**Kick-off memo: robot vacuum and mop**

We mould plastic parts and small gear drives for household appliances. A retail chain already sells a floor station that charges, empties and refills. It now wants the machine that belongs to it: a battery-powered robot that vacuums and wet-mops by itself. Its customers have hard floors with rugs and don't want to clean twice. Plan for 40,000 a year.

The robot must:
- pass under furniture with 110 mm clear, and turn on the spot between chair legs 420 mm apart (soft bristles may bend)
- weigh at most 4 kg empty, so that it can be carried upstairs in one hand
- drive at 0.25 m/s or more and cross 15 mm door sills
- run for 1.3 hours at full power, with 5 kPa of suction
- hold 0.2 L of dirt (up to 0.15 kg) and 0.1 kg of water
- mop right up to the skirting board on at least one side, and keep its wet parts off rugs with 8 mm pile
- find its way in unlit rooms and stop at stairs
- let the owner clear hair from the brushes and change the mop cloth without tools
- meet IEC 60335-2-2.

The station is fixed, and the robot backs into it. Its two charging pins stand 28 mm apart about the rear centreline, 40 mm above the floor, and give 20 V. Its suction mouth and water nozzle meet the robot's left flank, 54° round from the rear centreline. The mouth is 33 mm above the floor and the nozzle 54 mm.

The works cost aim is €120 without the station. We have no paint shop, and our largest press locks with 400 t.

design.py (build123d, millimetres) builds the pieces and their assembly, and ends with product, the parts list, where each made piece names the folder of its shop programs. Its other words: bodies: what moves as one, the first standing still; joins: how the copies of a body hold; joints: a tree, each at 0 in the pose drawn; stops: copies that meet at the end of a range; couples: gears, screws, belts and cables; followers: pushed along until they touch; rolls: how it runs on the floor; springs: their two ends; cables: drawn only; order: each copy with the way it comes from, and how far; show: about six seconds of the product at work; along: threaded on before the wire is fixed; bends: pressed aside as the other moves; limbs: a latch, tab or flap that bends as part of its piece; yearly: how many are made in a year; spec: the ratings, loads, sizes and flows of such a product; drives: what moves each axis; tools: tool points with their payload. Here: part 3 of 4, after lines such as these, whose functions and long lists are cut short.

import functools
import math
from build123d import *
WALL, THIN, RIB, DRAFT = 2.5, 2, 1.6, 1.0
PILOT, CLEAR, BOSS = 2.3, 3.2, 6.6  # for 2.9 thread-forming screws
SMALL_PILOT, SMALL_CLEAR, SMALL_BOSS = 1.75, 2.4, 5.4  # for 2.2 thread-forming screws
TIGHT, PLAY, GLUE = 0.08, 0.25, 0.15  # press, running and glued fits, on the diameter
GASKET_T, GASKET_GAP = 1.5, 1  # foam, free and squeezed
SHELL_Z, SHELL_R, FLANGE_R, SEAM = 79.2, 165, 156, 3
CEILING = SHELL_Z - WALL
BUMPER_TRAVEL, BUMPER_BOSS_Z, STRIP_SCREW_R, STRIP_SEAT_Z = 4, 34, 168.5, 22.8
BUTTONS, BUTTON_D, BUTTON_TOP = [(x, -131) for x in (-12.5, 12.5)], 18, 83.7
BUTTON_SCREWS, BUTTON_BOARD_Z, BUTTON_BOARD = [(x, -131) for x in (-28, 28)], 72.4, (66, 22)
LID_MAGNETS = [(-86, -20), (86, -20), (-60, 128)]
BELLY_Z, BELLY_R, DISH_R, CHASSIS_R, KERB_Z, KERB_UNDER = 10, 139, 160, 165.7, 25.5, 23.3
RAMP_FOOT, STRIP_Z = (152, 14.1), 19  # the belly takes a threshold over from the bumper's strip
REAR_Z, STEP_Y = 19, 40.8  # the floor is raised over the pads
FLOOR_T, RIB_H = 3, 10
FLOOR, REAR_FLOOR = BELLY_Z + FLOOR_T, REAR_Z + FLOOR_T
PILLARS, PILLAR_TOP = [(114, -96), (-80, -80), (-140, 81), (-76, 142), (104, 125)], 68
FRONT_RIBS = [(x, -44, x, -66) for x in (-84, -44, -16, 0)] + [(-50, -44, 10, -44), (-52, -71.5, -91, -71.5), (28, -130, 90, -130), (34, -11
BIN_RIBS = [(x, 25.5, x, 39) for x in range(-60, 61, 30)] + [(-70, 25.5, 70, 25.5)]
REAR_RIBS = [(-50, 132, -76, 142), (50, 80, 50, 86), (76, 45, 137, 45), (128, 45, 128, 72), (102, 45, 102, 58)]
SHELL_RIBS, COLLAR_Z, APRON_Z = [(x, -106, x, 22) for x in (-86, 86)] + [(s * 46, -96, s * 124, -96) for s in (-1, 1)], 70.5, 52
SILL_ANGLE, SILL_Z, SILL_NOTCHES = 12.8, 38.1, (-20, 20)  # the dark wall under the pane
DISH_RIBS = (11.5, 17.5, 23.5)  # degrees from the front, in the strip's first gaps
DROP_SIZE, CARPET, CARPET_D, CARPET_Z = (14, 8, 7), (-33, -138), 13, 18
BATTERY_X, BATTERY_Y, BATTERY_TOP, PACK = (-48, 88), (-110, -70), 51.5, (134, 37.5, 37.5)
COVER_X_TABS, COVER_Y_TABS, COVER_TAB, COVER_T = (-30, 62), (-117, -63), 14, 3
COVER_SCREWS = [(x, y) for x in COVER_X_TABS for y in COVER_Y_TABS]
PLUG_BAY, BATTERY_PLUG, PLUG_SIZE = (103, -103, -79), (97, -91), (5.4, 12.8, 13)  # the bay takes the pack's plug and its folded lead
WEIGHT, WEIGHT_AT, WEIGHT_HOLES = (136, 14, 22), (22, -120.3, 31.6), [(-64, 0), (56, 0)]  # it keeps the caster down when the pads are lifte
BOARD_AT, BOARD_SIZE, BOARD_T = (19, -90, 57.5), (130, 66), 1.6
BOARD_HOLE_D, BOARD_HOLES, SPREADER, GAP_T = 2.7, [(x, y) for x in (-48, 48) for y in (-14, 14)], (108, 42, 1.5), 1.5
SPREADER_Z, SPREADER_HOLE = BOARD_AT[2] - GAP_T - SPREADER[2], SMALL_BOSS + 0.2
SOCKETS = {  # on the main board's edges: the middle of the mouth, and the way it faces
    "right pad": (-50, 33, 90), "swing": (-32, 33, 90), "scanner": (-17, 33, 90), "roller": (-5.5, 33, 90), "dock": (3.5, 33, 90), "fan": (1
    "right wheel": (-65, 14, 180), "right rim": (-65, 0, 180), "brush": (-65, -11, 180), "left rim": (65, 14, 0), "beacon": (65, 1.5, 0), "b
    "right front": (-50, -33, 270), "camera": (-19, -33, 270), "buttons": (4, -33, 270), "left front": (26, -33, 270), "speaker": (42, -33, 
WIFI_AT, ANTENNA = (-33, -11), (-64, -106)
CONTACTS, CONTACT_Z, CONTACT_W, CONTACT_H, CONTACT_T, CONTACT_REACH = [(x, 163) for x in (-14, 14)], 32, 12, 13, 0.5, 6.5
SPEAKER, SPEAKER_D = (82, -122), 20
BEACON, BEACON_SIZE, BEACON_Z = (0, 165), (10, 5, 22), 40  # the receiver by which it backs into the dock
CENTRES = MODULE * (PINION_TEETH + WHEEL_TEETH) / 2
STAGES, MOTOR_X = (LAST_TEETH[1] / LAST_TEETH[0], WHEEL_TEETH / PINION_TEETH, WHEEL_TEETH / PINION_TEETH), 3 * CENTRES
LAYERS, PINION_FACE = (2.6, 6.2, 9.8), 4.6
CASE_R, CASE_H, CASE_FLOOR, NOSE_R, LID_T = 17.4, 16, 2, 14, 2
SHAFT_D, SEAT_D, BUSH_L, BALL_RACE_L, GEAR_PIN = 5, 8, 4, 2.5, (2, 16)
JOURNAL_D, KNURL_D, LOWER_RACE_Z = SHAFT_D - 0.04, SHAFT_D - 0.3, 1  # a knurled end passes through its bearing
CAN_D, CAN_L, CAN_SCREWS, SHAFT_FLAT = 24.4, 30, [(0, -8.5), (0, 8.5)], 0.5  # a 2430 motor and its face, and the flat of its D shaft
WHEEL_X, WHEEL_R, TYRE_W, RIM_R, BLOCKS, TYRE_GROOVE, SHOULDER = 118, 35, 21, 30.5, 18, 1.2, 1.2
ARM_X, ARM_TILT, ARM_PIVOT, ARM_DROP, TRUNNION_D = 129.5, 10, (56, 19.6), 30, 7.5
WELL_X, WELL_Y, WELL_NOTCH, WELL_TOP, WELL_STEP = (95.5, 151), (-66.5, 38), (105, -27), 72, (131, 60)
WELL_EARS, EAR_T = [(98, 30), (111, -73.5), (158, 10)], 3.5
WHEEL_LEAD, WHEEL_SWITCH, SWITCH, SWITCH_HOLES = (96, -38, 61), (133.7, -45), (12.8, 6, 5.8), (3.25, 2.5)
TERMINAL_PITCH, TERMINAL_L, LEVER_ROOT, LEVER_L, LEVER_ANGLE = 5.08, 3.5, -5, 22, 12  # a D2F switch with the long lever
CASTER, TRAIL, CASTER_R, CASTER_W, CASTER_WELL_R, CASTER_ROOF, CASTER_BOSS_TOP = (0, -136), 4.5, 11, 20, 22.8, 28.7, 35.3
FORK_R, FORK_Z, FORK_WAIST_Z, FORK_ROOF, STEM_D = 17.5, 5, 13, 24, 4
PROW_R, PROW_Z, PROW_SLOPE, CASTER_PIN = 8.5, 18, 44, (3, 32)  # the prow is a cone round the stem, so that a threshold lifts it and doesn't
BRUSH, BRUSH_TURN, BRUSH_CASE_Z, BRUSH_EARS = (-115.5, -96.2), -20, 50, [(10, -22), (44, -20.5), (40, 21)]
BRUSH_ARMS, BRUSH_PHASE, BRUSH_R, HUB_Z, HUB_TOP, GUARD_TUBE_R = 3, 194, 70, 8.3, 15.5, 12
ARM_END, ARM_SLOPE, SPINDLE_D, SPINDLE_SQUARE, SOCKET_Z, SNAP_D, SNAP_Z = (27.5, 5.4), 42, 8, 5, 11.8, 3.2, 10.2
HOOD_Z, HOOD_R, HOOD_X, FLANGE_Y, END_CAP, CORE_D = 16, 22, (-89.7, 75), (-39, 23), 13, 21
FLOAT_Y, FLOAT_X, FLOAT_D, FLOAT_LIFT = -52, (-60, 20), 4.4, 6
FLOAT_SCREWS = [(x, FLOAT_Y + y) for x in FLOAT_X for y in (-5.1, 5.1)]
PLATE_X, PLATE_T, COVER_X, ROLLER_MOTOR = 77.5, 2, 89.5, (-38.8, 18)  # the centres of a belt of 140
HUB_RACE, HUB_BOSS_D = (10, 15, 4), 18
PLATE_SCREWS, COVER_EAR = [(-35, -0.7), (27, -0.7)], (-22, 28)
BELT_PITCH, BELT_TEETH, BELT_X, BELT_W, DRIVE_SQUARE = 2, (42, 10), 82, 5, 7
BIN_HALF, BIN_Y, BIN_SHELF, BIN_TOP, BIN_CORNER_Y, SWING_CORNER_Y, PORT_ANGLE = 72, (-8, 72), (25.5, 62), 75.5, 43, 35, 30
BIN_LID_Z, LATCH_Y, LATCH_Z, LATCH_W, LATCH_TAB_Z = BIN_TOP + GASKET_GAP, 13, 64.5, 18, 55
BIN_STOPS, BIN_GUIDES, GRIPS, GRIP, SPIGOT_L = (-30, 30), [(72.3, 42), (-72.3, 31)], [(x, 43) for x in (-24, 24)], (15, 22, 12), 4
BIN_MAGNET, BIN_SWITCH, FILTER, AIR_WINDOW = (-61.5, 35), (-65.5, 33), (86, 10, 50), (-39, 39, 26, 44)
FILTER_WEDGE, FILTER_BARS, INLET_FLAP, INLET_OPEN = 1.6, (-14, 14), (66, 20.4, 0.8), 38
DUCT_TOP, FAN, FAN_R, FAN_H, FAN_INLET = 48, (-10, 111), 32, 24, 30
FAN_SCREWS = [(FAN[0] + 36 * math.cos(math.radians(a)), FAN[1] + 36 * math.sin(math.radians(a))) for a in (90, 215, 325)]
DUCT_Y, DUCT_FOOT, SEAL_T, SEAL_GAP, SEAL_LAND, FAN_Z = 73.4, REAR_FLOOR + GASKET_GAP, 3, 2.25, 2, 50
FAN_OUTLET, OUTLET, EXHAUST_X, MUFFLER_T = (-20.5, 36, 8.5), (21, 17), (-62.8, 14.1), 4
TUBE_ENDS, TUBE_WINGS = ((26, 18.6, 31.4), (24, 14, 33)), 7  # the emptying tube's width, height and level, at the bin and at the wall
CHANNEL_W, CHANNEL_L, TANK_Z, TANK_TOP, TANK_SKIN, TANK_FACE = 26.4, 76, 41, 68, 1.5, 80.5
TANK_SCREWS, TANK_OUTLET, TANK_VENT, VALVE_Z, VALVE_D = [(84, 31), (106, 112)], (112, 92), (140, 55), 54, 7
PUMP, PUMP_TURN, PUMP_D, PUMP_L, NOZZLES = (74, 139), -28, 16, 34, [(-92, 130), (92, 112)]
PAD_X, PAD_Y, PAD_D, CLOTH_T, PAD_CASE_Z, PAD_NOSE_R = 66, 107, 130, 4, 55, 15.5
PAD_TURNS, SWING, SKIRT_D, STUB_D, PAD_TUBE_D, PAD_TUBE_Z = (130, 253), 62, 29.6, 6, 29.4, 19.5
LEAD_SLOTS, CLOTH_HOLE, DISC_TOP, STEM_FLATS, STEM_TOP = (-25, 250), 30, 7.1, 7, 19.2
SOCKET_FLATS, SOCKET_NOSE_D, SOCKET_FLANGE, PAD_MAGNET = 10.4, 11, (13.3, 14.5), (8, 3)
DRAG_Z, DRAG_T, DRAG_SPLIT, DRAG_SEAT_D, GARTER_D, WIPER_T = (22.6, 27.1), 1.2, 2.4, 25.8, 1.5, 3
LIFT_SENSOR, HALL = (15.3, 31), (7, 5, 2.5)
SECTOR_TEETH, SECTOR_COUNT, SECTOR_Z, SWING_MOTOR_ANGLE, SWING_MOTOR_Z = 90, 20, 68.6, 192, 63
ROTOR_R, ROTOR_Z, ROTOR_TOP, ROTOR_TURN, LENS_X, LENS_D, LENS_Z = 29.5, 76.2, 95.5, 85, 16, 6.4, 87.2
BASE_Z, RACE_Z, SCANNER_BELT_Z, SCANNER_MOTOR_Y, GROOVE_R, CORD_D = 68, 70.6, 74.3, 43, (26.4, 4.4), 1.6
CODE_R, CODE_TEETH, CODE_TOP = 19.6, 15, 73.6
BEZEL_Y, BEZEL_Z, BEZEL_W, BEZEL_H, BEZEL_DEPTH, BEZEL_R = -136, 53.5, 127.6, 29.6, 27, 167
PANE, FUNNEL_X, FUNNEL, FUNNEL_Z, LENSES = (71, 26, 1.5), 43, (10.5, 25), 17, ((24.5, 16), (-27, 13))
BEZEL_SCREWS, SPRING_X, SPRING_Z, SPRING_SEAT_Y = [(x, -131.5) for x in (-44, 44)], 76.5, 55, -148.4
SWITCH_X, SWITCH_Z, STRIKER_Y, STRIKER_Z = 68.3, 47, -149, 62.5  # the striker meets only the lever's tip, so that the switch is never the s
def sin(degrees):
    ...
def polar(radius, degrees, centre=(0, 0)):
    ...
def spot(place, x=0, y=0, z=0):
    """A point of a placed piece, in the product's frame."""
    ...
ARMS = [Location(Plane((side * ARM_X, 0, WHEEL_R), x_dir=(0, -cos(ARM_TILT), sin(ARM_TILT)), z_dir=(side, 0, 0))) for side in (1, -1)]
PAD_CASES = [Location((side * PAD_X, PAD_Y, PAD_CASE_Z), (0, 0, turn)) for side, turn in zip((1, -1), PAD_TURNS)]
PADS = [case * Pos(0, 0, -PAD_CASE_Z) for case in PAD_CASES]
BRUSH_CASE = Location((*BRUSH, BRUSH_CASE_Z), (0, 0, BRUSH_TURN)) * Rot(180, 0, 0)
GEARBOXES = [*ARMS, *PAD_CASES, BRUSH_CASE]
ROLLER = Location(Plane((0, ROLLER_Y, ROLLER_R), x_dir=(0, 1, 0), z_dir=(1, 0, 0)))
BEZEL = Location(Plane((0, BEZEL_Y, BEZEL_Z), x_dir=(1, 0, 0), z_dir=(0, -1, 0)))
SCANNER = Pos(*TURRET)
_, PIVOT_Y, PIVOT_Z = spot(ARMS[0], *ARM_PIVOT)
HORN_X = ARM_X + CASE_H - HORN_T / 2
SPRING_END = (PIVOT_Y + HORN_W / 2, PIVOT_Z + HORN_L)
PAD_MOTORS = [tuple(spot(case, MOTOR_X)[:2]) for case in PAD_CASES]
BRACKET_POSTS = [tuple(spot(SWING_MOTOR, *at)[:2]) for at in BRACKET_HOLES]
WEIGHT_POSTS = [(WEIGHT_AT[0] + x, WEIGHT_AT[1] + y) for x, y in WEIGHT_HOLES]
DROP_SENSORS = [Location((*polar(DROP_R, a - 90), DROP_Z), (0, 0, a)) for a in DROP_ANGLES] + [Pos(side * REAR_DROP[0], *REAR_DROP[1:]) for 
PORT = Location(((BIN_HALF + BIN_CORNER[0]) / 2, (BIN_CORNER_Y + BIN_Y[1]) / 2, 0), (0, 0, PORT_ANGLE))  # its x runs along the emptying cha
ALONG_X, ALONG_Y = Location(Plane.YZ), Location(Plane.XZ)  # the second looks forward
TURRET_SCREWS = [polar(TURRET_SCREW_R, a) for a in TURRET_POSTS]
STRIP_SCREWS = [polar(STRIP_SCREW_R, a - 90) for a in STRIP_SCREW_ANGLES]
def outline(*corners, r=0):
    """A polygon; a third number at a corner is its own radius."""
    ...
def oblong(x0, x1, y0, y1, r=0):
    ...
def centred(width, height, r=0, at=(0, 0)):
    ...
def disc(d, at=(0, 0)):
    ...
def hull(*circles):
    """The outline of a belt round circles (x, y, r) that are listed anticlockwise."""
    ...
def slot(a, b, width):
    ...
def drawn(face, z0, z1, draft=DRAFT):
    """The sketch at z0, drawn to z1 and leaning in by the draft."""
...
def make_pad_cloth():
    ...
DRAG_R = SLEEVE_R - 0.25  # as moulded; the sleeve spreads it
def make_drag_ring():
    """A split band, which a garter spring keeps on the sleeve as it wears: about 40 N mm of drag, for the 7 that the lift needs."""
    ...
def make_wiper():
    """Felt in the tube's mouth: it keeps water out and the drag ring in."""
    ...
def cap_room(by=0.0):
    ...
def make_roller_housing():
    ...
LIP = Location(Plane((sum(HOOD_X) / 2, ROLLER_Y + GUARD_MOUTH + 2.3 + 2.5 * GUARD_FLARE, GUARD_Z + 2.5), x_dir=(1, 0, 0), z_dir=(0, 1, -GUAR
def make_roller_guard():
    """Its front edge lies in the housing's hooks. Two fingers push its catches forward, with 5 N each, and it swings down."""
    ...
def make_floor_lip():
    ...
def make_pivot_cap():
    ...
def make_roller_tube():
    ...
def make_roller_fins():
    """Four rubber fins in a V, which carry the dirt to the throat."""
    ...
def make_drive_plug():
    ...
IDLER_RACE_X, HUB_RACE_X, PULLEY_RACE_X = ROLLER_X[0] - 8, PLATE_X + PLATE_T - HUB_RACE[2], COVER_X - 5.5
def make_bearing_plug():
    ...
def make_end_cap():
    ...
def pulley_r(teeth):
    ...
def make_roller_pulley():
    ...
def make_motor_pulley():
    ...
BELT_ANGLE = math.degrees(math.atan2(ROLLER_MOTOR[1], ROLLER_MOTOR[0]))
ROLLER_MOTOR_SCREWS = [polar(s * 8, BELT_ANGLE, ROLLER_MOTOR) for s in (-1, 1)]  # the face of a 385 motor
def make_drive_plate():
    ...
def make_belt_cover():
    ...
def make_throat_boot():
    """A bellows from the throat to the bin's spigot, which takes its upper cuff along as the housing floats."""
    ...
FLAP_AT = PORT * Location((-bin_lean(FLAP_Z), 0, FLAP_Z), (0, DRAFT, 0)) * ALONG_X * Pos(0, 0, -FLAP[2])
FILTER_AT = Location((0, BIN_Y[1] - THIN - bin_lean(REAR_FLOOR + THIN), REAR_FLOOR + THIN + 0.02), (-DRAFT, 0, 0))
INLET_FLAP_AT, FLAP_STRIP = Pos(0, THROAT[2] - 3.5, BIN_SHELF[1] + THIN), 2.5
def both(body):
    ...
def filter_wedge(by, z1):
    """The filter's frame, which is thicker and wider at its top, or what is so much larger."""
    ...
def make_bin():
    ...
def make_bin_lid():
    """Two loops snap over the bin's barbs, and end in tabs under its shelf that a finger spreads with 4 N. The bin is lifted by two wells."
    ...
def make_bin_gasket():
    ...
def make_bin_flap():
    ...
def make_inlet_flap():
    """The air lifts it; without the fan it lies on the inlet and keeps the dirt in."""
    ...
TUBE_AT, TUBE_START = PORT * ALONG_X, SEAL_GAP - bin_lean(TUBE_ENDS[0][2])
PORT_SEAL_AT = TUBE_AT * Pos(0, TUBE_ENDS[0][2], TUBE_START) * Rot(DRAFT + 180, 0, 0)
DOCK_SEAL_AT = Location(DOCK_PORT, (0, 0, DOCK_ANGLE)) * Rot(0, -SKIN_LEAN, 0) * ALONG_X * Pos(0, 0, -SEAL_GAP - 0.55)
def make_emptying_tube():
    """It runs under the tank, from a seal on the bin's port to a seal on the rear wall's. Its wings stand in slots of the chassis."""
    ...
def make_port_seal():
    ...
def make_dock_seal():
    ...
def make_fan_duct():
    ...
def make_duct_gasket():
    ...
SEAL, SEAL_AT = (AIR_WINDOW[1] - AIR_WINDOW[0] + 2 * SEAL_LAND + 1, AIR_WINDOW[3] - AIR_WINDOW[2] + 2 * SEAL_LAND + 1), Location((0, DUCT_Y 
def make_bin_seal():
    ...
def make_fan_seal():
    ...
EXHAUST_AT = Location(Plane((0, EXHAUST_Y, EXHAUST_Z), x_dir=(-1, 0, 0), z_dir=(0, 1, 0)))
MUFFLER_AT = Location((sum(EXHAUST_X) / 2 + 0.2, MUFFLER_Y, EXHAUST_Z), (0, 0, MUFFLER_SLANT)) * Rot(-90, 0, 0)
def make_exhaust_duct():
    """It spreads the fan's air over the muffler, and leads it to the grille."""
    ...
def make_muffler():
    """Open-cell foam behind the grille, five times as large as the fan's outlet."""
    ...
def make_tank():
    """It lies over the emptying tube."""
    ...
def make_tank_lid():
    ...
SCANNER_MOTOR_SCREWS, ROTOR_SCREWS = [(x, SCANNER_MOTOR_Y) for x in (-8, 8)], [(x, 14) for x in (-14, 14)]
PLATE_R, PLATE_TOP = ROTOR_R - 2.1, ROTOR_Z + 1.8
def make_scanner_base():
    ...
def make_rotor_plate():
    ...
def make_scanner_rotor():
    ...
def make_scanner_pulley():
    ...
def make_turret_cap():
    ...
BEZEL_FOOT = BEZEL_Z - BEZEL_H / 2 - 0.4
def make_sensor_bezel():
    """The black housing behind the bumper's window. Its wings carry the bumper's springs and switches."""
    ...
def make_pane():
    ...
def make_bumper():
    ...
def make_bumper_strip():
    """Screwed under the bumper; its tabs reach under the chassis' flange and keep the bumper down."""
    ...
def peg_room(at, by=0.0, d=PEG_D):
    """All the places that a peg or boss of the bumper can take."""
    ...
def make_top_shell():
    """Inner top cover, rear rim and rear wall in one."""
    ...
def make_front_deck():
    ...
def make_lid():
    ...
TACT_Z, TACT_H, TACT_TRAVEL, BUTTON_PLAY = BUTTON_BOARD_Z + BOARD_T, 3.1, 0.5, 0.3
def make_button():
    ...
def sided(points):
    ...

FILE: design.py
def belly(by):
    """The chassis' outside, or with by the room inside it."""
    top = KERB_Z + bool(by)
    if by:
        front = turned((0, FLOOR), (BELLY_R - 0.4, FLOOR), (RAMP_FOOT[0] - 1.2, RAMP_FOOT[1] + 2.7), (DISH_R - 2.3, STRIP_Z + 2.1), (DISH_R - 2.1, top), (0, top))
        rear = turned((0, REAR_FLOOR), (165.2, REAR_FLOOR), (169.1, 24.3), (169.2, top), (0, top))
    else:
        front = turned((0, BELLY_Z), (BELLY_R, BELLY_Z), RAMP_FOOT, (DISH_R - 0.3, STRIP_Z + 0.2), (DISH_R, KERB_UNDER), (CHASSIS_R, KERB_UNDER), (CHASSIS_R, top), (0, top))
        rear = turned((0, REAR_Z), (166, REAR_Z), (171.3, 23.3), (171.4, top), (0, top))
    dish = turned((0, 0), (36 + by * 0.4, 0), (36 + by * 0.4, BELLY_Z - 0.5 + by), (17 + by * 0.3, HUB_TOP + 1 + by), (0, HUB_TOP + 1 + by), at=BRUSH)  # room for the side brush
    return ((front & drawn(oblong(-200, 200, -200, STEP_Y + 0.2 - by), top, 0)) - dish) + (rear & drawn(oblong(-200, 200, SEAM + by, 200), top, 0))


def wheel_openings():
    return both(drawn(well_plan(0.3), 5, KERB_Z))


def swing_slot():
    centre, width = PAD_MOTORS[1], PAD_TUBE_D
    with BuildSketch() as sketch:
        with BuildLine() as path:
            CenterArc(centre, MOTOR_X, PAD_TURNS[1] - 180, SWING)
        SlotArc(path.wire(), width)
    return sketch.face()


def battery_plan(by=0.0):
    (x0, x1), (y0, y1), (bay, bay_y0, bay_y1) = BATTERY_X, BATTERY_Y, PLUG_BAY
    return outline((x0 - by, y0 - by), (x1 + by, y0 - by), (x1 + by, bay_y0 - by, 1), (bay + by, bay_y0 - by), (bay + by, bay_y1 + by), (x1 + by, bay_y1 + by, 1), (x1 + by, y1 + by), (x0 - by, y1 + by), r=2 + by)


def cover_plan(by=0.0):
    return (battery_plan(1.3 + by) + [slot(*[(x, y) for y in COVER_Y_TABS], COVER_TAB + 2 * by) for x in COVER_X_TABS]).face()


def tall_posts():
    """Place, top and pilot hole of each post that stands on the chassis' floor."""
    return [(at, top, pilot) for places, top, pilot in (
        (FAN_SCREWS, DUCT_TOP - 2, PILOT), (TANK_SCREWS, TANK_TOP - 2.5, PILOT), (BEZEL_SCREWS, BEZEL_FOOT, PILOT),
        (BRACKET_POSTS, SWING_MOTOR_Z, SMALL_PILOT)) for at in places]

def make_chassis():
    outside = belly(0)
    with BuildPart() as part:
        add(outside)
        add(both(drawn(saddle_plan(), KERB_Z, PIVOT_Z - 5.8)) + both(drawn(well_plan(WALL + 0.4), KERB_Z, KERB_UNDER)))
        bosses([BRUSH], 2 * GUARD_TUBE_R + 3.8, KERB_Z, HUB_TOP + 1)
        cut(belly(FLOOR_T))

        # Walls and posts that stand on the floor, trimmed to the belly
        rising = both(drawn(well_plan(WALL + 0.3), BELLY_Z, KERB_Z, 0.6)) + both(drawn(saddle_plan(), KERB_Z, BELLY_Z, -0.6))
        rising += [drawn(disc(BOSS + 0.4, at), BELLY_Z, KERB_Z) for at in sided(WELL_EARS)]
        rising += [drawn(disc(2 * (CASTER_WELL_R + THIN), CASTER), BELLY_Z, CASTER_ROOF + WALL), drawn(disc(2 * GUARD_TUBE_R + 4.6, BRUSH), BELLY_Z, KERB_Z)]
        rising += [drawn(slot(CARPET, (CARPET[0] + 9, CARPET[1]), CARPET_D + 4.4), BELLY_Z, CARPET_Z + 9)]
        rising += [drawn(centred(DROP_SIZE[0] + 5, DROP_SIZE[1] + 5, 2), BELLY_Z - place.position.Z, 6).moved(place) for place in DROP_SENSORS]
        rising += [drawn(disc(BOSS + 0.6, at), BELLY_Z, WEIGHT_AT[2]) for at in WEIGHT_POSTS]
        rising += [drawn(centred(BEACON_SIZE[0] + 4, BEACON_SIZE[1] + 4, 1, BEACON), REAR_Z, REAR_FLOOR + 8)]
        rising += [drawn(disc(BOSS + 0.6, tuple(spot(BRUSH_CASE, *at)[:2])), BELLY_Z, BRUSH_CASE_Z - CASE_H - LID_T) for at in BRUSH_EARS]
        rising += [drawn(disc(10, at), PILLAR_TOP, BELLY_Z, -0.7) for at in PILLARS]
        rising += [drawn(disc(BOSS, at), top, BELLY_Z, -0.7) for at, top, _ in tall_posts()]
        rising += [drawn(disc(SKIRT_D + 3.8, at), PAD_CASE_Z, REAR_Z, -0.7) for at in PAD_MOTORS]
        rising += ribs(FRONT_RIBS, FLOOR - 1, FLOOR + RIB_H) + ribs(BIN_RIBS, FLOOR - 1, REAR_FLOOR) + ribs(REAR_RIBS, REAR_FLOOR - 1, REAR_FLOOR + RIB_H)
        rising += ribs([(*BRACKET_POSTS[0], *BRACKET_POSTS[1]), (*BRACKET_POSTS[1], *PILLARS[2])], REAR_FLOOR - 1, PAD_CASE_Z - 10)
        rising += [curved_wall(DISH_R + 0.5, -57, -33, KERB_UNDER + 0.5, APRON_Z - 0.5), curved_wall(DISH_R + 0.5, -90 - SILL_ANGLE, -90 + SILL_ANGLE, KERB_UNDER + 0.5, SILL_Z)]
        above = outside + drawn(disc(400), KERB_Z, 100, 0)
        add([body & above for body in rising])
        for x in SILL_NOTCHES:
            pocket(centred(5, 12, 0, (x, -DISH_R)), SILL_Z, SILL_Z - 2.5, 0)
        add([drawn(oblong(DISH_R - 1.5, DISH_R + 0.35, -0.5, 0.5), KERB_UNDER, STRIP_Z + 0.2).moved(Rot(0, 0, side * a - 90)) for a in DISH_RIBS for side in (1, -1)])

        # Battery pocket with the rebate of its cover, and the main board's bosses on top
        pad(battery_plan(WALL + 0.4), FLOOR, BATTERY_TOP + WALL)
        pad(cover_plan(2), FLOOR, FLOOR + THIN)
        bosses(COVER_SCREWS, 11.6, FLOOR, FLOOR + 4.2)
        bosses(COVER_SCREWS, BOSS, FLOOR, FLOOR + 12.5)
        board_holes = [(BOARD_AT[0] + x, BOARD_AT[1] + y) for x, y in BOARD_HOLES]
        bosses(board_holes, SMALL_BOSS + 2, BATTERY_TOP + WALL, SPREADER_Z)
        bosses(board_holes, SMALL_BOSS, SPREADER_Z, BOARD_AT[2])
        pocket(cover_plan(0.2), BELLY_Z, BELLY_Z + COVER_T, 0)
        pocket(battery_plan(0.4), BELLY_Z + COVER_T, BATTERY_TOP)
        holes(COVER_SCREWS, 9, BELLY_Z + COVER_T, FLOOR + 2.4)
        pilots(COVER_SCREWS, PILOT, FLOOR, FLOOR + 11)
        pilots(board_holes, SMALL_PILOT, BOARD_AT[2], BATTERY_TOP + 1.5)
        pilots(WEIGHT_POSTS, PILOT, WEIGHT_AT[2], FLOOR + 2)
        pocket(centred(PLUG_SIZE[0] + 0.2, PLUG_SIZE[1] + 0.2, 0.5, BATTERY_PLUG), BATTERY_TOP, BATTERY_TOP + WALL, 0)

        # Wheels, caster and side brush
        cut(*wheel_openings(), *both(trunnion_seats()))
        pilots(sided(WELL_EARS), PILOT, KERB_Z, KERB_Z - 6.6)
        holes([CASTER], 2 * CASTER_WELL_R, BELLY_Z, CASTER_ROOF, DRAFT)
        bosses([CASTER], 8.6, CASTER_ROOF + WALL, CASTER_BOSS_TOP)
        seat(STEM_D + 0.2, CASTER_ROOF, CASTER_BOSS_TOP, CASTER)
        holes([BRUSH], 2 * GUARD_TUBE_R + 0.8, BELLY_Z, KERB_Z + 1, 0.6)
        pilots([spot(BRUSH_CASE, *at) for at in BRUSH_EARS], PILOT, BRUSH_CASE_Z - CASE_H - LID_T, KERB_Z - 2.5)

        # Roller bay
        pocket(oblong(-92.4, 92.4, FLANGE_Y[0] - 2, FLANGE_Y[1] + 1, 1), BELLY_Z, FLOOR, 0)
        pocket(cap_room(3), BELLY_Z, FLOOR, 0)
        bosses(FLOAT_SCREWS, SMALL_BOSS + 0.2, FLOOR, HOOD_Z + FLOAT_D / 2 + 0.1)
        add([drawn(centred(3, 8, 0, (x, FLOAT_Y)), FLOOR, HOOD_Z - FLOAT_D / 2 - 0.1, 0) for x in FLOAT_X])
        pilots(FLOAT_SCREWS, SMALL_PILOT, HOOD_Z + 5, FLOOR)

        # Pad drives, water, and the cradle of the emptying tube
        holes(PAD_MOTORS, SKIRT_D + PLAY, PAD_CASE_Z, REAR_FLOOR, 0.55)
        for at, turn in zip(PAD_MOTORS, LEAD_SLOTS):  # ways for the motors' leads
            add(drawn(oblong(10, 19, -6, 6), PAD_CASE_Z, REAR_FLOOR, 0.6).moved(Location((*at, 0), (0, 0, turn))), mode=Mode.SUBTRACT)
        bosses([(PAD_X, PAD_Y)], PAD_TUBE_D + 3, REAR_FLOOR, REAR_FLOOR + 3)
        seat(PAD_TUBE_D - 0.4, REAR_FLOOR + 3, REAR_Z, (PAD_X, PAD_Y))
        pocket(swing_slot(), REAR_Z, KERB_Z, -DRAFT)
        add([drawn(centred(x1 - x0, 2.2, 0, ((x0 + x1) / 2, side * (CHANNEL_W / 2 + 1))), REAR_FLOOR, TANK_Z, 0.6).moved(PORT) for side in (1, -1) for x0, x1 in ((TUBE_WINGS - 4, TUBE_WINGS), (TUBE_WINGS + THIN, CHANNEL_L))])
        add([drawn(centred(PUMP_L - 10, 1.8, 0, (0, side * (PUMP_D / 2 + 0.94))), REAR_FLOOR, REAR_FLOOR + 10, 0.55).moved(Location((*PUMP, 0), (0, 0, PUMP_TURN))) for side in (1, -1)])
        bosses(NOZZLES, 2.8, REAR_FLOOR, REAR_FLOOR + 6)
        holes(NOZZLES, 1.2, REAR_Z, REAR_FLOOR + 6)
        add([drawn(centred(2, 6, 0, at), FLOOR if at[1] < STEP_Y else REAR_FLOOR, REAR_FLOOR + 3, 0.55) for at in BIN_GUIDES])
        for x in BIN_STOPS:  # their ramps push the bin's foot against its seal
            add(blended(*[(oblong(x - half, x + half, BIN_SHELF[0] - front, BIN_SHELF[0] + back), z) for half, front, back, z in ((1.1, 1.2, 0.7, FLOOR - 1), (0.95, 1.1, 0.58, REAR_FLOOR + 2), (0.9, 1.05, -0.3, REAR_FLOOR + 5))]))
        bosses(CONTACTS, SMALL_BOSS + 0.4, REAR_FLOOR, CONTACT_Z)
        pilots(CONTACTS, SMALL_PILOT, CONTACT_Z, REAR_FLOOR)

        # Sensor sockets, the insides of pillars and posts, and notches for the bumper's bosses
        holes([CARPET], CARPET_D, CARPET_Z + 9, CARPET_Z, 0.55)
        holes([CARPET], CARPET_D - 1.2, CARPET_Z, BELLY_Z - 1, -4)
        cut(*[drawn(centred(*DROP_SIZE[:2], 0.5), DROP_SIZE[2], 0, 0.55).moved(place) for place in DROP_SENSORS])
        cut(*[drawn(centred(DROP_SIZE[0] - 1.6, DROP_SIZE[1] - 1.6, 0.5), 0, -13, -DRAFT).moved(place) for place in DROP_SENSORS])
        pocket(centred(*BEACON_SIZE[:2], 0.5, BEACON), REAR_FLOOR + 8, REAR_FLOOR, 0.55)
        holes(PILLARS, 6.4, PILLAR_TOP - WALL, BELLY_Z - 1, -0.7)
        holes(PILLARS, CLEAR, PILLAR_TOP, PILLAR_TOP - WALL)
        for at, top, pilot in tall_posts():
            pilots([at], pilot, top, top - 9)
            holes([at], 3.2, top - 10.5, BELLY_Z - 1, -0.7)
        for at in STRIP_SCREWS:
            pocket(peg_room(at, 0.3, 6.8), KERB_Z, KERB_UNDER, 0)
    return part.part


def make_battery_cover():
    top = BELLY_Z + COVER_T
    with BuildPart() as part:
        pad(cover_plan(), top, BELLY_Z)
        bosses(COVER_SCREWS, 8.7, top, FLOOR + 2.4)
        holes(COVER_SCREWS, 6.2, BELLY_Z, FLOOR + 0.6, DRAFT)
        holes(COVER_SCREWS, CLEAR, FLOOR, FLOOR + 2.4)
    return part.part


def make_trim_weight():
    length, width, height = WEIGHT
    with BuildPart() as part:
        pad(centred(length, width), 0, height, 0)
        holes(WEIGHT_HOLES, CLEAR, 0, height)
    return part.part


CONTACT_TAIL = 4


def make_charging_contact():
    t, r = CONTACT_T, 0.5
    section = outline((-CONTACT_TAIL, 0), (CONTACT_REACH, 0, r + t), (CONTACT_REACH, CONTACT_H), (CONTACT_REACH - t, CONTACT_H), (CONTACT_REACH - t, t, r), (-CONTACT_TAIL, t))
    with BuildPart() as part:
        add(drawn(section, -CONTACT_W / 2, CONTACT_W / 2, 0).moved(ALONG_X))
        holes(ORIGIN, SMALL_CLEAR, 0, t)
    return part.part


def make_main_board():
    with BuildPart() as part:
        pad(centred(*BOARD_SIZE, 3), 0, BOARD_T, 0)
        holes(BOARD_HOLES, BOARD_HOLE_D, 0, BOARD_T)
        holes([(SOCKETS["battery"][0] - 5.15, SOCKETS["battery"][1] + y) for y in (-2.35, 2.35)], 3, 0, BOARD_T)  # the pegs of a Micro-Fit socket
    return part.part


def spreader_plate(thickness):
    with BuildPart() as part:
        pad(centred(*SPREADER[:2], 3), 0, thickness, 0)
        holes(BOARD_HOLES, SPREADER_HOLE, 0, thickness)
    return part.part


def make_heat_spreader():
    return spreader_plate(SPREADER[2])


def make_gap_pad():
    return spreader_plate(GAP_T)


def make_button_board():
    with BuildPart() as part:
        pad(centred(*BUTTON_BOARD, 2), 0, BOARD_T, 0)
        holes([(x, 0) for x, _ in BUTTON_SCREWS], BOARD_HOLE_D, 0, BOARD_T)
    return part.part


# Bought parts
def body_of(*profile):
    with BuildPart() as part:
        add(turned(*profile))
    return part.part


@functools.cache
def screw(d, length, tapping=True):
    """A cross-recessed pan head; the origin lies under the head."""
    head, height = {2.9: (5.5, 2.4), 2.2: (4.2, 1.8), 3: (5.6, 2.4), 2.5: (5, 2), 2: (4, 1.6), 1.6: (3.2, 1.3)}[d]
    tip = [(0.1 * d, -length), (d / 2, 0.8 * d - length)] if tapping else [(0.38 * d, -length), (d / 2, 0.12 * d - length)]
    with BuildPart() as part:
        add(turned((0, -length), *tip, (d / 2, 0), (head / 2, 0), (head / 2, 0.5 * height), (0.32 * head, height), (0, height)))
        for size in ((0.5 * head, 0.12 * head), (0.12 * head, 0.5 * head)):
            pocket(centred(*size), height, 0.45 * height, 0)
    return part.part


def dowel(d, length):
    return body_of(*chamfered(d, length))


def race(bore, outside, width, split):
    """Inner and outer ring of a ball bearing."""
    return washer(split, bore, width), washer(outside, split + 0.1, width)


def motor(d, length, boss, shaft_d, tapped, thread):
    """A motor's can, with its face at z = 0."""
    with BuildPart() as part:
        add(turned((0, -length), (d / 2 - 0.4, -length), (d / 2 - 0.4, 2.5 - length), (d / 2, 2.5 - length), (d / 2, 0, 0.8), (boss / 2, 0), (boss / 2, 1.5), (0, 1.5)))
        holes(ORIGIN, shaft_d + 0.06, 1.5, 3 - length)
        holes(tapped, thread, 0, -3.5)
    return part.part


def motor_shaft(d, length, out):
    with BuildPart() as part:
        bosses(ORIGIN, d, 3.2 - length, 2.2, 0)
        pad(d_shaft(d), 2.2, out, 0)
    return part.part


def tapped(places, d, pitch):
    return [{"male": False, "d": d, "pitch": pitch, "from": [x, y, 0], "to": [x, y, -3.5]} for x, y in places]


def make_swing_motor():
    with BuildPart() as part:
        pad(centred(10, 12), 0, -9, 0)
        pad((disc(12) & centred(10, 12)).face(), -9, -24, 0)
        pad(centred(10, 12, 1), -24, -31, 0)
        bosses(ORIGIN, 4, 0, 0.7, 0)
        holes(ORIGIN, 3.06, 0.7, -6)
        holes(N20_SCREWS, 1.6, 0, -3.5)
    return part.part


def make_swing_shaft():
    with BuildPart() as part:
        bosses(ORIGIN, 3, -5.8, 2, 0)
        pad(d_shaft(3), 2, 10, 0)
    return part.part


def make_fan():
    ears = [(x - FAN[0], y - FAN[1]) for x, y in FAN_SCREWS]
    (x, reach, _), (width, height) = FAN_OUTLET, OUTLET
    with BuildPart() as part:
        bosses(ORIGIN, 2 * FAN_R, 0, 17, 0)
        bosses(ORIGIN, 36, 17, FAN_H, 0)
        pad(oblong(x - width / 2, x + width / 2, 0, reach), 0, height, 0)
        for ear in ears:
            pad(slot(ear, (ear[0] * 0.7, ear[1] * 0.7), 7), 0, 2, 0)
        holes(ORIGIN, 2 * FAN_R - 3, 1.5, 15.5)
        pocket(oblong(x - width / 2 + 1.5, x + width / 2 - 1.5, 0, reach), 1.5, height - 1.5, 0)
        holes(ORIGIN, FAN_INLET, 0, 1.5)
        holes(ORIGIN, 3.06, 15.5, FAN_H - 1.5)
        holes(ears, CLEAR, 0, 2)
    return part.part


def make_impeller():
    with BuildPart() as part:
        bosses(ORIGIN, 52, 14, 15.2, 0)
        bosses(ORIGIN, 3, 14, FAN_H - 1.7, 0)
        add([drawn(outline((12, 0), (13, 0), (23.2, 11), (22.2, 11)), 2.2, 14, 0).moved(Rot(0, 0, a)) for a in range(0, 360, 40)])
    return part.part


def block(width, depth, height, r=0):
    with BuildPart() as part:
        pad(centred(width, depth, r), 0, height, 0)
    return part.part


def make_battery():
    with BuildPart() as part:
        add(drawn(centred(*PACK[1:], 9, (0, PACK[2] / 2)), -PACK[0] / 2, PACK[0] / 2, 0).moved(ALONG_X))
    return part.part


def make_battery_connector():
    """Its flange lies on the pocket's roof, and its ears snap under it."""
    width, length, height = PLUG_SIZE
    ear = outline((length / 2 - 0.1, -WALL - 0.05), (length / 2 + 0.6, -WALL - 0.05), (length / 2 - 0.1, -WALL - 4))
    with BuildPart() as part:
        pad(centred(width, length, 0.6), 0, -height, 0)
        pad(centred(width + 2, length + 2, 0.6), 0, 1.2, 0)
        add([drawn(ear, -1.5, 1.5, 0).moved(Rot(0, 0, turn) * ALONG_X) for turn in (0, 180)])
    return part.part


BATTERY_PAD = (110, 20, 1.5)


def make_battery_pad():
    return block(*BATTERY_PAD, 2)


def make_filter():
    """Its frame wedges in the bin's rails, and two nubs on its back click under the edge of the air window."""
    width, depth, height = FILTER
    pleats = [(-width / 2 + 2 + k * (width - 4) / 30, -2.4 - (k % 2) * (depth - 5.4)) for k in range(31)]
    edge = AIR_WINDOW[3] - FILTER_AT.position.Z
    nub = outline((-0.5, edge - 4), (0, edge - 3), (0.4, edge - 0.8), (0, edge - 0.05), (-0.5, edge - 0.05))
    with BuildPart() as part:
        add(filter_wedge(0, height))
        pocket(oblong(2.6 - width / 2, width / 2 - 2.6, -depth - 2, 0), 2, height - 3, 0)
        pad(outline(*pleats, *[(x, y - 1) for x, y in pleats[::-1]]), 1, height - 2, 0)
        for x in range(-30, 31, 10):  # the mesh on these bars, which keeps hair and grit off the pleats, is not drawn
            pad(centred(1, 0.8, 0, (x, 0.4 - depth)), 1, height - 2, 0)
        for x in FILTER_BARS:
            pad(centred(4, 1.2, 0, (x, -0.6)), 1, height - 2, 0)
            add(drawn(nub, x - 2, x + 2, 0).moved(ALONG_X))
    return part.part


PUMP_PORTS = [(9, 0), (14, -3), (14, 3)]


def make_pump():
    with BuildPart() as part:
        add(drawn(disc(PUMP_D - 1, (0, PUMP_D / 2)), -PUMP_L / 2, 0, 0).moved(ALONG_X))
        pad(oblong(-2, PUMP_L / 2, -PUMP_D / 2, PUMP_D / 2, 2), 0, PUMP_D, 0)
        bosses(PUMP_PORTS, 2.6, PUMP_D, PUMP_D + 4, 0)
    return part.part


def make_tank_elbow():
    with BuildPart() as part:
        bosses(ORIGIN, 4, 0, TANK_Z + 1 - TANK_TOP, 0)
        pad(centred(6, 6, 1), 0, 5, 0)
        add(drawn(disc(2.6, (0, 2.8)), 0, 8, 0).moved(ALONG_X))
        holes(ORIGIN, 2, TANK_Z + 1 - TANK_TOP, 3.5)
    return part.part


def make_refill_valve():
    return body_of((1.5, -5), (VALVE_D / 2 - 0.7, -5), (VALVE_D / 2 + 0.2, -2.5), (VALVE_D / 2, -2.5), (VALVE_D / 2, 8.3), (5.5, 8.3), (5.5, 9.5, 0.5), (2.2, 9.5), (1.5, 7))


def make_tact_switch():
    with BuildPart() as part:
        pad(centred(6, 6), 0, 2.4, 0)
        holes(ORIGIN, 3.6, 2.4, 1)
    return part.part


def make_microswitch():
    length, height, width = SWITCH
    with BuildPart() as part:
        pad(centred(width, length), 0, height, 0)
        for k in (-1, 0, 1):
            pad(centred(0.9, 0.5, 0, (0, k * TERMINAL_PITCH)), 0, -TERMINAL_L, 0)
        cut(*[drawn(disc(2, (y, SWITCH_HOLES[1])), -width, width, 0).moved(ALONG_X) for y in (-SWITCH_HOLES[0], SWITCH_HOLES[0])])
    return part.part


def make_switch_lever():
    root = (LEVER_ROOT, SWITCH[1])
    under = [(LEVER_ROOT - 1, SWITCH[1]), root, polar(LEVER_L, LEVER_ANGLE, root)]
    with BuildPart() as part:
        add(drawn(outline(*under, *[(y, z + 0.3) for y, z in under[::-1]]), -1.8, 1.8, 0).moved(ALONG_X))
    return part.part


def make_drop_sensor():
    with BuildPart() as part:
        pad(centred(DROP_SIZE[0] - 2 * GLUE, DROP_SIZE[1] - 2 * GLUE, 0.5), 0, DROP_SIZE[2], 0)
        holes([(-3, 0), (3, 0)], 4, 0, 2)
    return part.part


def make_beacon_receiver():
    width, depth, height = BEACON_SIZE
    with BuildPart() as part:
        pad(centred(width - 2 * GLUE, depth - 2 * GLUE, 0.5), 0, height, 0)
        add([drawn(disc(3.6, (x, BEACON_Z - REAR_FLOOR)), 0, -depth / 2 - 1.5, 0).moved(ALONG_Y) for x in (-2.5, 2.5)])
    return part.part


def make_interrupter():
    with BuildPart() as part:
        pad(centred(4, 6.4, 0, (0, -CODE_R)), ROTOR_Z, ROTOR_Z - 5, 0)
        pocket(centred(4, 2.6, 0, (0, 0.05 - CODE_R)), ROTOR_Z - 5, CODE_TOP + 0.8, 0)
    return part.part


def make_garter_spring():
    with BuildPart() as part:  # its coils are drawn as a plain ring
        Torus(DRAG_R + DRAG_T + 0.04 + GARTER_D / 2, GARTER_D / 2)
    return part.part


def make_keeper_screw():
    d, length, head, height = KEEPER
    with BuildPart() as part:
        add(turned((0, -length), (0.1 * d, -length), (d / 2, 0.8 * d - length), (d / 2, -height), (head / 2, 0), (0, 0)))
        for size in ((0.5 * head, 0.12 * head), (0.12 * head, 0.5 * head)):
            pocket(centred(*size), 0, -1.2, 0)
    return part.part


def make_camera():
    with BuildPart() as part:
        pad(centred(68, 22, 2), 12, 13.2, 0)
        for x, d in LENSES:
            bosses([(x, -1.3)], d - 0.1, 13.2, BEZEL_DEPTH - PANE[2] - 0.3, 0)
            holes([(x, -1.3)], d - 4, BEZEL_DEPTH, BEZEL_DEPTH - 3.5)
        pad(centred(12, 5, 1, (0, -1.3)), 13.2, BEZEL_DEPTH - 4, 0)
    return part.part


def make_scanner_optics():
    with BuildPart() as part:
        pad(oblong(-21, 21, -12, 6, 2), PLATE_TOP, ROTOR_TOP - 3.5, 0)
        add([drawn(disc(LENS_D - 1, (x, LENS_Z)), 11, 19.5, 0).moved(ALONG_Y) for x in (-LENS_X, LENS_X)])
    return part.part


def make_scanner_belt():
    path = hull((0, 0, GROOVE_R[0]), (0, SCANNER_MOTOR_Y, GROOVE_R[1])).outer_wire()
    with BuildPart() as part:
        with BuildSketch(Plane(path @ 0, z_dir=path % 0)):
            Circle(CORD_D / 2)
        sweep(path=path)
    return part.part


def make_roller_belt():
    run = lambda by: hull((0, 0, pulley_r(BELT_TEETH[0]) + by), (*ROLLER_MOTOR, pulley_r(BELT_TEETH[1]) + by))
    with BuildPart() as part:
        pad(run(0.8), BELT_X, BELT_X + BELT_W, 0)
        pocket(run(0.01), BELT_X, BELT_X + BELT_W, 0)
    return part.part


def make_tuft():
    """Bristles, as the floor bends them."""
    knee = (ARM_END[1] - 0.8) / sin(ARM_SLOPE)
    x = arm_point(knee)[0]
    side = outline(arm_point(0.5, 0.8), arm_point(0.5, -0.8), (x - 0.3, 0.02, 11.6), (BRUSH_R, 0.02), (BRUSH_R, 1.9), (x + 0.3, 1.62, 10))
    with BuildPart() as part:
        add(drawn(side, -10, 10, 0).moved(ALONG_Y) & drawn(outline((20, -1.5), (ARM_END[0] + 2, -1.6), (BRUSH_R, -4.6), (BRUSH_R, 4.6), (ARM_END[0] + 2, 1.6), (20, 1.5)), -1, 10, 0))
        add(drawn(disc(TUFT_D + TIGHT), 0.2 - TUFT_DEPTH, 1, 0).moved(TUFT_AT))
        for y in (-2.3, 0, 2.3):
            pocket(outline((x + 6, y / 2), (BRUSH_R + 1, y - 0.35), (BRUSH_R + 1, y + 0.35)), -1, 5, 0)
    return part.part


def make_clip():
    with BuildPart() as part:
        add(washer(7, 3.2, 0.6))
        pocket(outline((0, -1.3), (4, -1.9), (4, 1.9), (0, 1.3)), 0, 0.6, 0)
    return part.part


def at(places, z, under=False, frame=Location()):
    """Places for screws or pins, driven from above or from under."""
    return [frame * Location((p[0], p[1], z), (180 * under, 0, 0)) for p in places]


WHEELS = [arm * Location((0, 0, WHEEL_X - ARM_X), (0, 0, side * (90 - ARM_TILT))) for arm, side in zip(ARMS, (1, -1))]
NOSES = (NOSE_R, NOSE_R, PAD_NOSE_R, PAD_NOSE_R, NOSE_R)
BRUSH_AT, ROTOR_AT = Location((*BRUSH, 0), (0, 0, BRUSH_PHASE)), SCANNER * Rot(0, 0, ROTOR_TURN)
PUMP_AT, ELBOW_AT = Location((*PUMP, REAR_FLOOR), (0, 0, PUMP_TURN)), Location((*TANK_OUTLET, TANK_TOP + TANK_SKIN), (0, 0, 120))
WHEEL_SPRINGS = [Location((side * HORN_X, SPRING_END[0] + 0.35, SPRING_END[1]), (-90, 0, 0)) for side in (1, -1)]
BUMPER_SPRINGS = [BEZEL * Pos(side * SPRING_X, SPRING_Z - BEZEL_Z, 2) for side in (1, -1)]
BUMPER_SWITCHES = [BEZEL * Pos(side * SWITCH_X, SWITCH_Z - BEZEL_Z, 2) for side in (1, -1)]
WHEEL_SWITCHES = [Location(Plane((side * WHEEL_SWITCH[0], WHEEL_SWITCH[1], WELL_STEP[1] + WALL + SWITCH[2] / 2), x_dir=(0, 0, -side), z_dir=(side, 0, 0))) for side in (1, -1)]
CASTER_AXLE = Pos(CASTER[0], CASTER[1] + TRAIL, CASTER_R) * ALONG_X
LIFT_SENSORS = [p * Pos(LIFT_SENSOR[0], 0, LIFT_SENSOR[1]) * Rot(0, 0.6, 0) * ALONG_X for p in PADS]

if __name__ == "__main__":
    double_gear, slow_gear, output_gear, pinion, gear_pin = make_double_gear(), make_slow_gear(), make_output_gear(), make_pinion(), dowel(*GEAR_PIN)
    arm_lid, axle, hub, tyre, bush = make_arm_lid(), make_axle(), make_wheel_hub(), make_tyre(), washer(SEAT_D, SHAFT_D, BUSH_L)
    can, rotor, hall_switch, sleeve_ring, garter, wiper = motor(CAN_D, CAN_L, 6.4, 2, CAN_SCREWS, 3), motor_shaft(2, CAN_L, 7), block(*HALL), make_sleeve_ring(), make_garter_spring(), make_wiper()
    pad_magnet, keeper_screw = washer(PAD_MAGNET[0], 0, PAD_MAGNET[1]), make_keeper_screw()
    pad_case, pad_shaft, follower, socket, pad_disc, cloth = make_pad_case(), make_pad_shaft(), make_cam_follower(), make_pad_socket(), make_pad_disc(), make_pad_cloth()
    pad_race, roller_race, hub_race, scanner_race = race(SHAFT_D, SEAT_D, BALL_RACE_L, 6.4), race(4, 9, 4, 5.6), race(*HUB_RACE, 11.6), race(17, 26, 5, 19.9)
    magnet, coil, tuft, drop_sensor, button, contact, pivot_cap = washer(6, 0, 2), washer(13, 5, 2.6), make_tuft(), make_drop_sensor(), make_button(), make_charging_contact(), make_pivot_cap()
    wheel_spring, pad_spring, bumper_spring, drag_ring, microswitch, lever = make_wheel_spring(), make_pad_spring(), make_bumper_spring(), make_drag_ring(), make_microswitch(), make_switch_lever()
    small, long_small, large = screw(2.2, 6.5), screw(2.2, 9.5), screw(2.9, 9.5)
    assembly = Compound(children=[
        Location() * make_chassis(),  # Chassis-1
        Location() * make_top_shell(),  # Top shell-1
        Location() * make_front_deck(),  # Front deck-1
        Location() * make_lid(),  # Lid-1
        Location() * make_bumper(),  # Bumper-1
        Location() * make_bumper_strip(),  # Bumper strip-1
        Location() * make_battery_cover(),  # Battery cover-1
        *[p * long_small for p in at(STRIP_SCREWS, STRIP_SEAT_Z, True)],  # Strip screw
        *[p * large for p in at(PILLARS, PILLAR_TOP - WALL, True)],  # Pillar screw
        *[p * large for p in at(COVER_SCREWS, FLOOR + 0.6, True)],  # Cover screw
        *[p * magnet for z in (SHELL_Z - 2, SHELL_Z) for p in at(LID_MAGNETS, z)],  # Lid magnet
        *[p * button for p in at(BUTTONS, 0)],  # Button
        Pos(0, BUTTONS[0][1], BUTTON_BOARD_Z) * make_button_board(),  # Button board-1
        *[p * make_tact_switch() for p in at(BUTTONS, TACT_Z)],  # Tact switch
        *[p * washer(3.5, 0, TACT_H - 1 - TACT_TRAVEL) for p in at(BUTTONS, TACT_Z + 1 + TACT_TRAVEL)],  # Tact plunger
        *[p * small for p in at(BUTTON_SCREWS, BUTTON_BOARD_Z, True)],  # Button screw

        Pos(*SPEAKER, CEILING - 4) * dowel(SPEAKER_D, 4),  # Speaker-1
        Pos(*BOARD_AT) * make_main_board(),  # Main board-1
        Pos(*BOARD_AT[:2], SPREADER_Z) * make_heat_spreader(),  # Heat spreader-1
        Pos(*BOARD_AT[:2], BOARD_AT[2] - GAP_T) * make_gap_pad(),  # Gap pad-1
        *[p * small for p in at(BOARD_HOLES, BOARD_T, frame=Pos(*BOARD_AT))],  # Board screw
        Pos(*ANTENNA, CEILING - 0.8) * block(24, 8, 0.8, 1),  # Antenna-1
        Pos(BATTERY_X[0] + 1 + PACK[0] / 2, sum(BATTERY_Y) / 2, BELLY_Z + COVER_T) * make_battery(),  # Battery-1
        Pos(BATTERY_X[0] + 1 + PACK[0] / 2, sum(BATTERY_Y) / 2, BATTERY_TOP - BATTERY_PAD[2]) * make_battery_pad(),  # Battery pad-1
        Pos(*BATTERY_PLUG, BATTERY_TOP + WALL) * make_battery_connector(),  # Battery connector-1
        *[p * contact for p in at(CONTACTS, CONTACT_Z)],  # Charging contact
        *[p * small for p in at(CONTACTS, CONTACT_Z + CONTACT_T)],  # Contact screw
        *[p * drop_sensor for p in DROP_SENSORS],  # Drop sensor
        Pos(*BEACON, REAR_FLOOR) * make_beacon_receiver(),  # Beacon receiver-1
        Pos(*WEIGHT_AT) * make_trim_weight(),  # Trim weight-1
        *[p * screw(2.9, 32) for p in at(WEIGHT_POSTS, WEIGHT_AT[2] + WEIGHT[2])],  # Weight screw
        Pos(*CARPET, CARPET_Z) * body_of((0, 0), (CARPET_D / 2 - 0.2, 0), (CARPET_D / 2 + 0.25, 2), (CARPET_D / 2 + 0.25, 10), (0, 10)),  # Carpet sensor-1
        *[p * hall_switch for p in (Pos(*BIN_SWITCH, FLOOR), *LIFT_SENSORS)],  # Hall switch
        BEZEL * make_sensor_bezel(),  # Sensor bezel-1
        BEZEL * Pos(0, 0, BEZEL_DEPTH - PANE[2]) * make_pane(),  # Pane-1
        BEZEL * make_camera(),  # Camera-1
        *[BEZEL * Pos(side * (FUNNEL_X - 0.6), 0, FUNNEL_Z - 13) * block(8, 18, 13, 1) for side in (1, -1)],  # Line laser
        *[p * large for p in at(BEZEL_SCREWS, BEZEL_FOOT + 2)],  # Bezel screw
        *[p * bumper_spring for p in BUMPER_SPRINGS],  # Bumper spring
        *[p * microswitch for p in BUMPER_SWITCHES + WHEEL_SWITCHES],  # Microswitch
        *[p * lever for p in BUMPER_SWITCHES + WHEEL_SWITCHES],  # Switch lever
        SCANNER * make_turret_cap(),  # Turret cap-1
        SCANNER * make_scanner_base(),  # Scanner base-1
        ROTOR_AT * make_rotor_plate(),  # Rotor plate-1
        ROTOR_AT * make_scanner_rotor(),  # Scanner rotor-1
        ROTOR_AT * make_scanner_optics(),  # Scanner optics-1
        ROTOR_AT * make_interrupter(),  # Photo interrupter-1
        *[p * small for p in at(ROTOR_SCREWS, ROTOR_Z, True, ROTOR_AT)],  # Rotor screw
        SCANNER * Pos(0, 0, RACE_Z) * scanner_race[0],  # Scanner inner ring-1
        SCANNER * Pos(0, 0, RACE_Z) * scanner_race[1],  # Scanner outer ring-1
        *[SCANNER * Pos(0, 0, z) * coil for z in (BASE_Z + 2, ROTOR_Z - 2.6)],  # Scanner coil
        SCANNER * Pos(0, SCANNER_MOTOR_Y, BASE_Z) * motor(CAN_D, 12.5, 6.2, 2, [(x, 0) for x, _ in SCANNER_MOTOR_SCREWS], 2),  # Scanner motor-1
        SCANNER * Pos(0, SCANNER_MOTOR_Y, BASE_Z) * motor_shaft(2, 12.5, 8.5),  # Scanner motor shaft-1
        *[p * screw(2, 4, False) for p in at(SCANNER_MOTOR_SCREWS, BASE_Z + 2, frame=SCANNER)],  # Scanner motor screw
        SCANNER * Pos(0, SCANNER_MOTOR_Y) * make_scanner_pulley(),  # Scanner pulley-1
        SCANNER * Pos(0, 0, SCANNER_BELT_Z) * make_scanner_belt(),  # Scanner belt-1
        *[p * long_small for p in at(TURRET_SCREWS, BASE_Z, True, SCANNER)],  # Turret screw
        *[box * Pos(2 * CENTRES, 0, LAYERS[0]) * double_gear for box in GEARBOXES],  # Double gear
        *[box * Pos(CENTRES, 0, LAYERS[1]) * slow_gear for box in GEARBOXES],  # Slow gear
        *[box * Pos(x, 0, 1.05) * gear_pin for box in GEARBOXES for x in (2 * CENTRES, CENTRES)],  # Gear pin
        *[box * Pos(MOTOR_X, 0, LAYERS[0] - 0.3) * pinion for box in GEARBOXES],  # Pinion
        *[box * Pos(0, 0, LAYERS[2]) * output_gear for box in GEARBOXES[:4]],  # Output gear
        *[p * screw(3, 5, False) for box in GEARBOXES for p in at(CAN_SCREWS, CASE_FLOOR, frame=box * Pos(MOTOR_X, 0))],  # Motor screw
        *[p * small for box, nose in zip(GEARBOXES, NOSES) for p in at(case_screws(nose), CASE_H + LID_T, frame=box)],  # Gearbox screw
        ARMS[0] * make_left_arm(),  # Left arm-1
        ARMS[1] * make_right_arm(),  # Right arm-1
        *[arm * arm_lid for arm in ARMS],  # Arm lid
        *[arm * Pos(0, 0, z) * bush for arm in ARMS for z in (0, CASE_H)],  # Axle bush
        *[arm * axle for arm in ARMS],  # Axle
        *[p * hub for p in WHEELS],  # Wheel hub
        *[p * tyre for p in WHEELS],  # Tyre
        *[arm * Pos(MOTOR_X, 0) * can for arm in ARMS],  # Wheel motor
        *[arm * Pos(MOTOR_X, 0) * rotor for arm in ARMS],  # Wheel motor shaft
        Location() * make_left_wheel_housing(),  # Left wheel housing-1
        Location() * make_right_wheel_housing(),  # Right wheel housing-1
        *[p * large for p in at(sided(WELL_EARS), KERB_Z + EAR_T)],  # Housing screw
        *[p * wheel_spring for p in WHEEL_SPRINGS],  # Wheel spring
        Pos(*CASTER) * make_caster_fork(),  # Caster fork-1
        Pos(*CASTER) * make_caster_stem(),  # Caster stem-1
        Pos(*CASTER, CLIP_Z + 0.02) * make_clip(),  # Caster clip-1
        CASTER_AXLE * make_caster_wheel(),  # Caster wheel-1
        CASTER_AXLE * Pos(0, 0, -CASTER_PIN[1] / 2) * make_caster_pin(),  # Caster pin-1
        BRUSH_CASE * make_brush_case(),  # Brush case-1
        BRUSH_CASE * make_brush_lid(),  # Brush lid-1
        BRUSH_CASE * make_brush_gear(),  # Brush gear-1
        BRUSH_CASE * Pos(0, 0, CASE_H) * washer(11, SPINDLE_D, 12),  # Brush bush-1
        BRUSH_CASE * Pos(MOTOR_X, 0) * motor(CAN_D, 19, 6.4, 2, CAN_SCREWS, 3),  # Brush motor-1
        BRUSH_CASE * Pos(MOTOR_X, 0) * motor_shaft(2, 19, 7),  # Brush motor shaft-1
        *[p * large for p in at(BRUSH_EARS, CASE_H, True, BRUSH_CASE)],  # Brush case screw
        BRUSH_AT * make_brush_hub(),  # Brush hub-1
        *[BRUSH_AT * turn * tuft for turn in BRUSH_TURNS],  # Tuft
        Location() * make_roller_housing(),  # Roller housing-1
        Location() * make_roller_guard(),  # Roller guard-1
        LIP * make_floor_lip(),  # Floor lip-1
        Location() * make_throat_boot(),  # Throat boot-1
        *[Pos(x, FLOAT_Y, HOOD_Z + FLOAT_D / 2 + 0.1) * pivot_cap for x in FLOAT_X],  # Pivot cap
        *[p * small for p in at(FLOAT_SCREWS, HOOD_Z + FLOAT_D / 2 + 2.1)],  # Pivot screw
        ROLLER * make_roller_tube(),  # Roller tube-1
        ROLLER * make_roller_fins(),  # Roller fins-1
        ROLLER * make_drive_plug(),  # Drive plug-1
        ROLLER * make_bearing_plug(),  # Bearing plug-1
        ROLLER * make_end_cap(),  # End cap-1
        *[ROLLER * Pos(0, 0, x) * roller_race[0] for x in (IDLER_RACE_X, PULLEY_RACE_X)],  # Roller inner ring
        *[ROLLER * Pos(0, 0, x) * roller_race[1] for x in (IDLER_RACE_X, PULLEY_RACE_X)],  # Roller outer ring
        ROLLER * Pos(0, 0, HUB_RACE_X) * hub_race[0],  # Pulley inner ring-1
        ROLLER * Pos(0, 0, HUB_RACE_X) * hub_race[1],  # Pulley outer ring-1
        ROLLER * make_roller_pulley(),  # Roller pulley-1
        ROLLER * Pos(*ROLLER_MOTOR) * make_motor_pulley(),  # Motor pulley-1
        ROLLER * make_roller_belt(),  # Roller belt-1
        ROLLER * make_drive_plate(),  # Drive plate-1
        ROLLER * make_belt_cover(),  # Belt cover-1
        ROLLER * Location((*ROLLER_MOTOR, PLATE_X), (0, 0, BELT_ANGLE)) * motor(27.7, 38, 10, 2.3, [(-8, 0), (8, 0)], 2.5),  # Roller motor-1
        ROLLER * Pos(*ROLLER_MOTOR, PLATE_X) * motor_shaft(2.3, 38, 11),  # Roller motor shaft-1
        *[p * screw(2.5, 5, False) for p in at(ROLLER_MOTOR_SCREWS, PLATE_X + PLATE_T, frame=ROLLER)],  # Roller motor screw
        *[p * long_small for p in at(PLATE_SCREWS, PLATE_X + PLATE_T + THIN, frame=ROLLER)],  # Plate screw
        at([COVER_EAR], PLATE_X + PLATE_T + THIN, frame=ROLLER)[0] * small,  # Belt cover screw-1
        Location() * make_bin(),  # Bin-1
        Location() * make_bin_lid(),  # Bin lid-1
        Pos(0, 0, BIN_LID_Z - GASKET_T) * make_bin_gasket(),  # Bin gasket-1
        FLAP_AT * make_bin_flap(),  # Bin flap-1
        INLET_FLAP_AT * Pos(0, INLET_FLAP[1] / 2) * make_inlet_flap(),  # Inlet flap-1
        FILTER_AT * make_filter(),  # Filter-1
        Pos(*BIN_MAGNET, REAR_FLOOR + THIN) * magnet,  # Bin magnet-1
        Location() * make_fan_duct(),  # Fan duct-1
        Pos(0, 0, REAR_FLOOR) * make_duct_gasket(),  # Duct gasket-1
        SEAL_AT * make_bin_seal(),  # Bin seal-1
        Pos(*FAN, DUCT_TOP) * make_fan_seal(),  # Fan seal-1
        Pos(*FAN, FAN_Z) * make_fan(),  # Fan-1
        Pos(*FAN, FAN_Z) * make_impeller(),  # Impeller-1
        EXHAUST_AT * make_exhaust_duct(),  # Exhaust duct-1
        MUFFLER_AT * make_muffler(),  # Muffler-1
        *[p * screw(2.9, 13) for p in at(FAN_SCREWS, FAN_Z + 2)],  # Fan screw
        TUBE_AT * make_emptying_tube(),  # Emptying tube-1
        PORT_SEAL_AT * make_port_seal(),  # Port seal-1
        DOCK_SEAL_AT * make_dock_seal(),  # Dock seal-1
        Location() * make_tank(),  # Tank-1
        Location() * make_tank_lid(),  # Tank lid-1
        Pos(*TANK_VENT, TANK_TOP + TANK_SKIN) * washer(8, 0, 0.3),  # Vent patch-1
        ELBOW_AT * make_tank_elbow(),  # Tank elbow-1
        PORT * Pos(TANK_FACE, 0, VALVE_Z) * ALONG_X * make_refill_valve(),  # Refill valve-1
        *[p * large for p in at(TANK_SCREWS, TANK_TOP)],  # Tank screw
        PUMP_AT * make_pump(),  # Pump-1
        *[case * pad_case for case in PAD_CASES],  # Pad case
        PAD_CASES[0] * make_pad_lid(),  # Pad lid-1
        PAD_CASES[1] * make_swing_lid(),  # Swing lid-1
        *[case * Pos(MOTOR_X, 0) * can for case in PAD_CASES],  # Pad motor
        *[case * Pos(MOTOR_X, 0) * rotor for case in PAD_CASES],  # Pad motor shaft
        *[case * Pos(0, 0, z) * pad_race[0] for case in PAD_CASES for z in (LOWER_RACE_Z, CASE_H)],  # Pad inner ring
        *[case * Pos(0, 0, z) * pad_race[1] for case in PAD_CASES for z in (LOWER_RACE_Z, CASE_H)],  # Pad outer ring
        *[case * pad_shaft for case in PAD_CASES],  # Pad shaft
        *[p * follower for p in PADS],  # Cam follower
        *[p * Pos(0, 0, SOCKET_FLANGE[1]) * pad_spring for p in PADS],  # Pad spring
        *[p * drag_ring for p in PADS],  # Drag ring
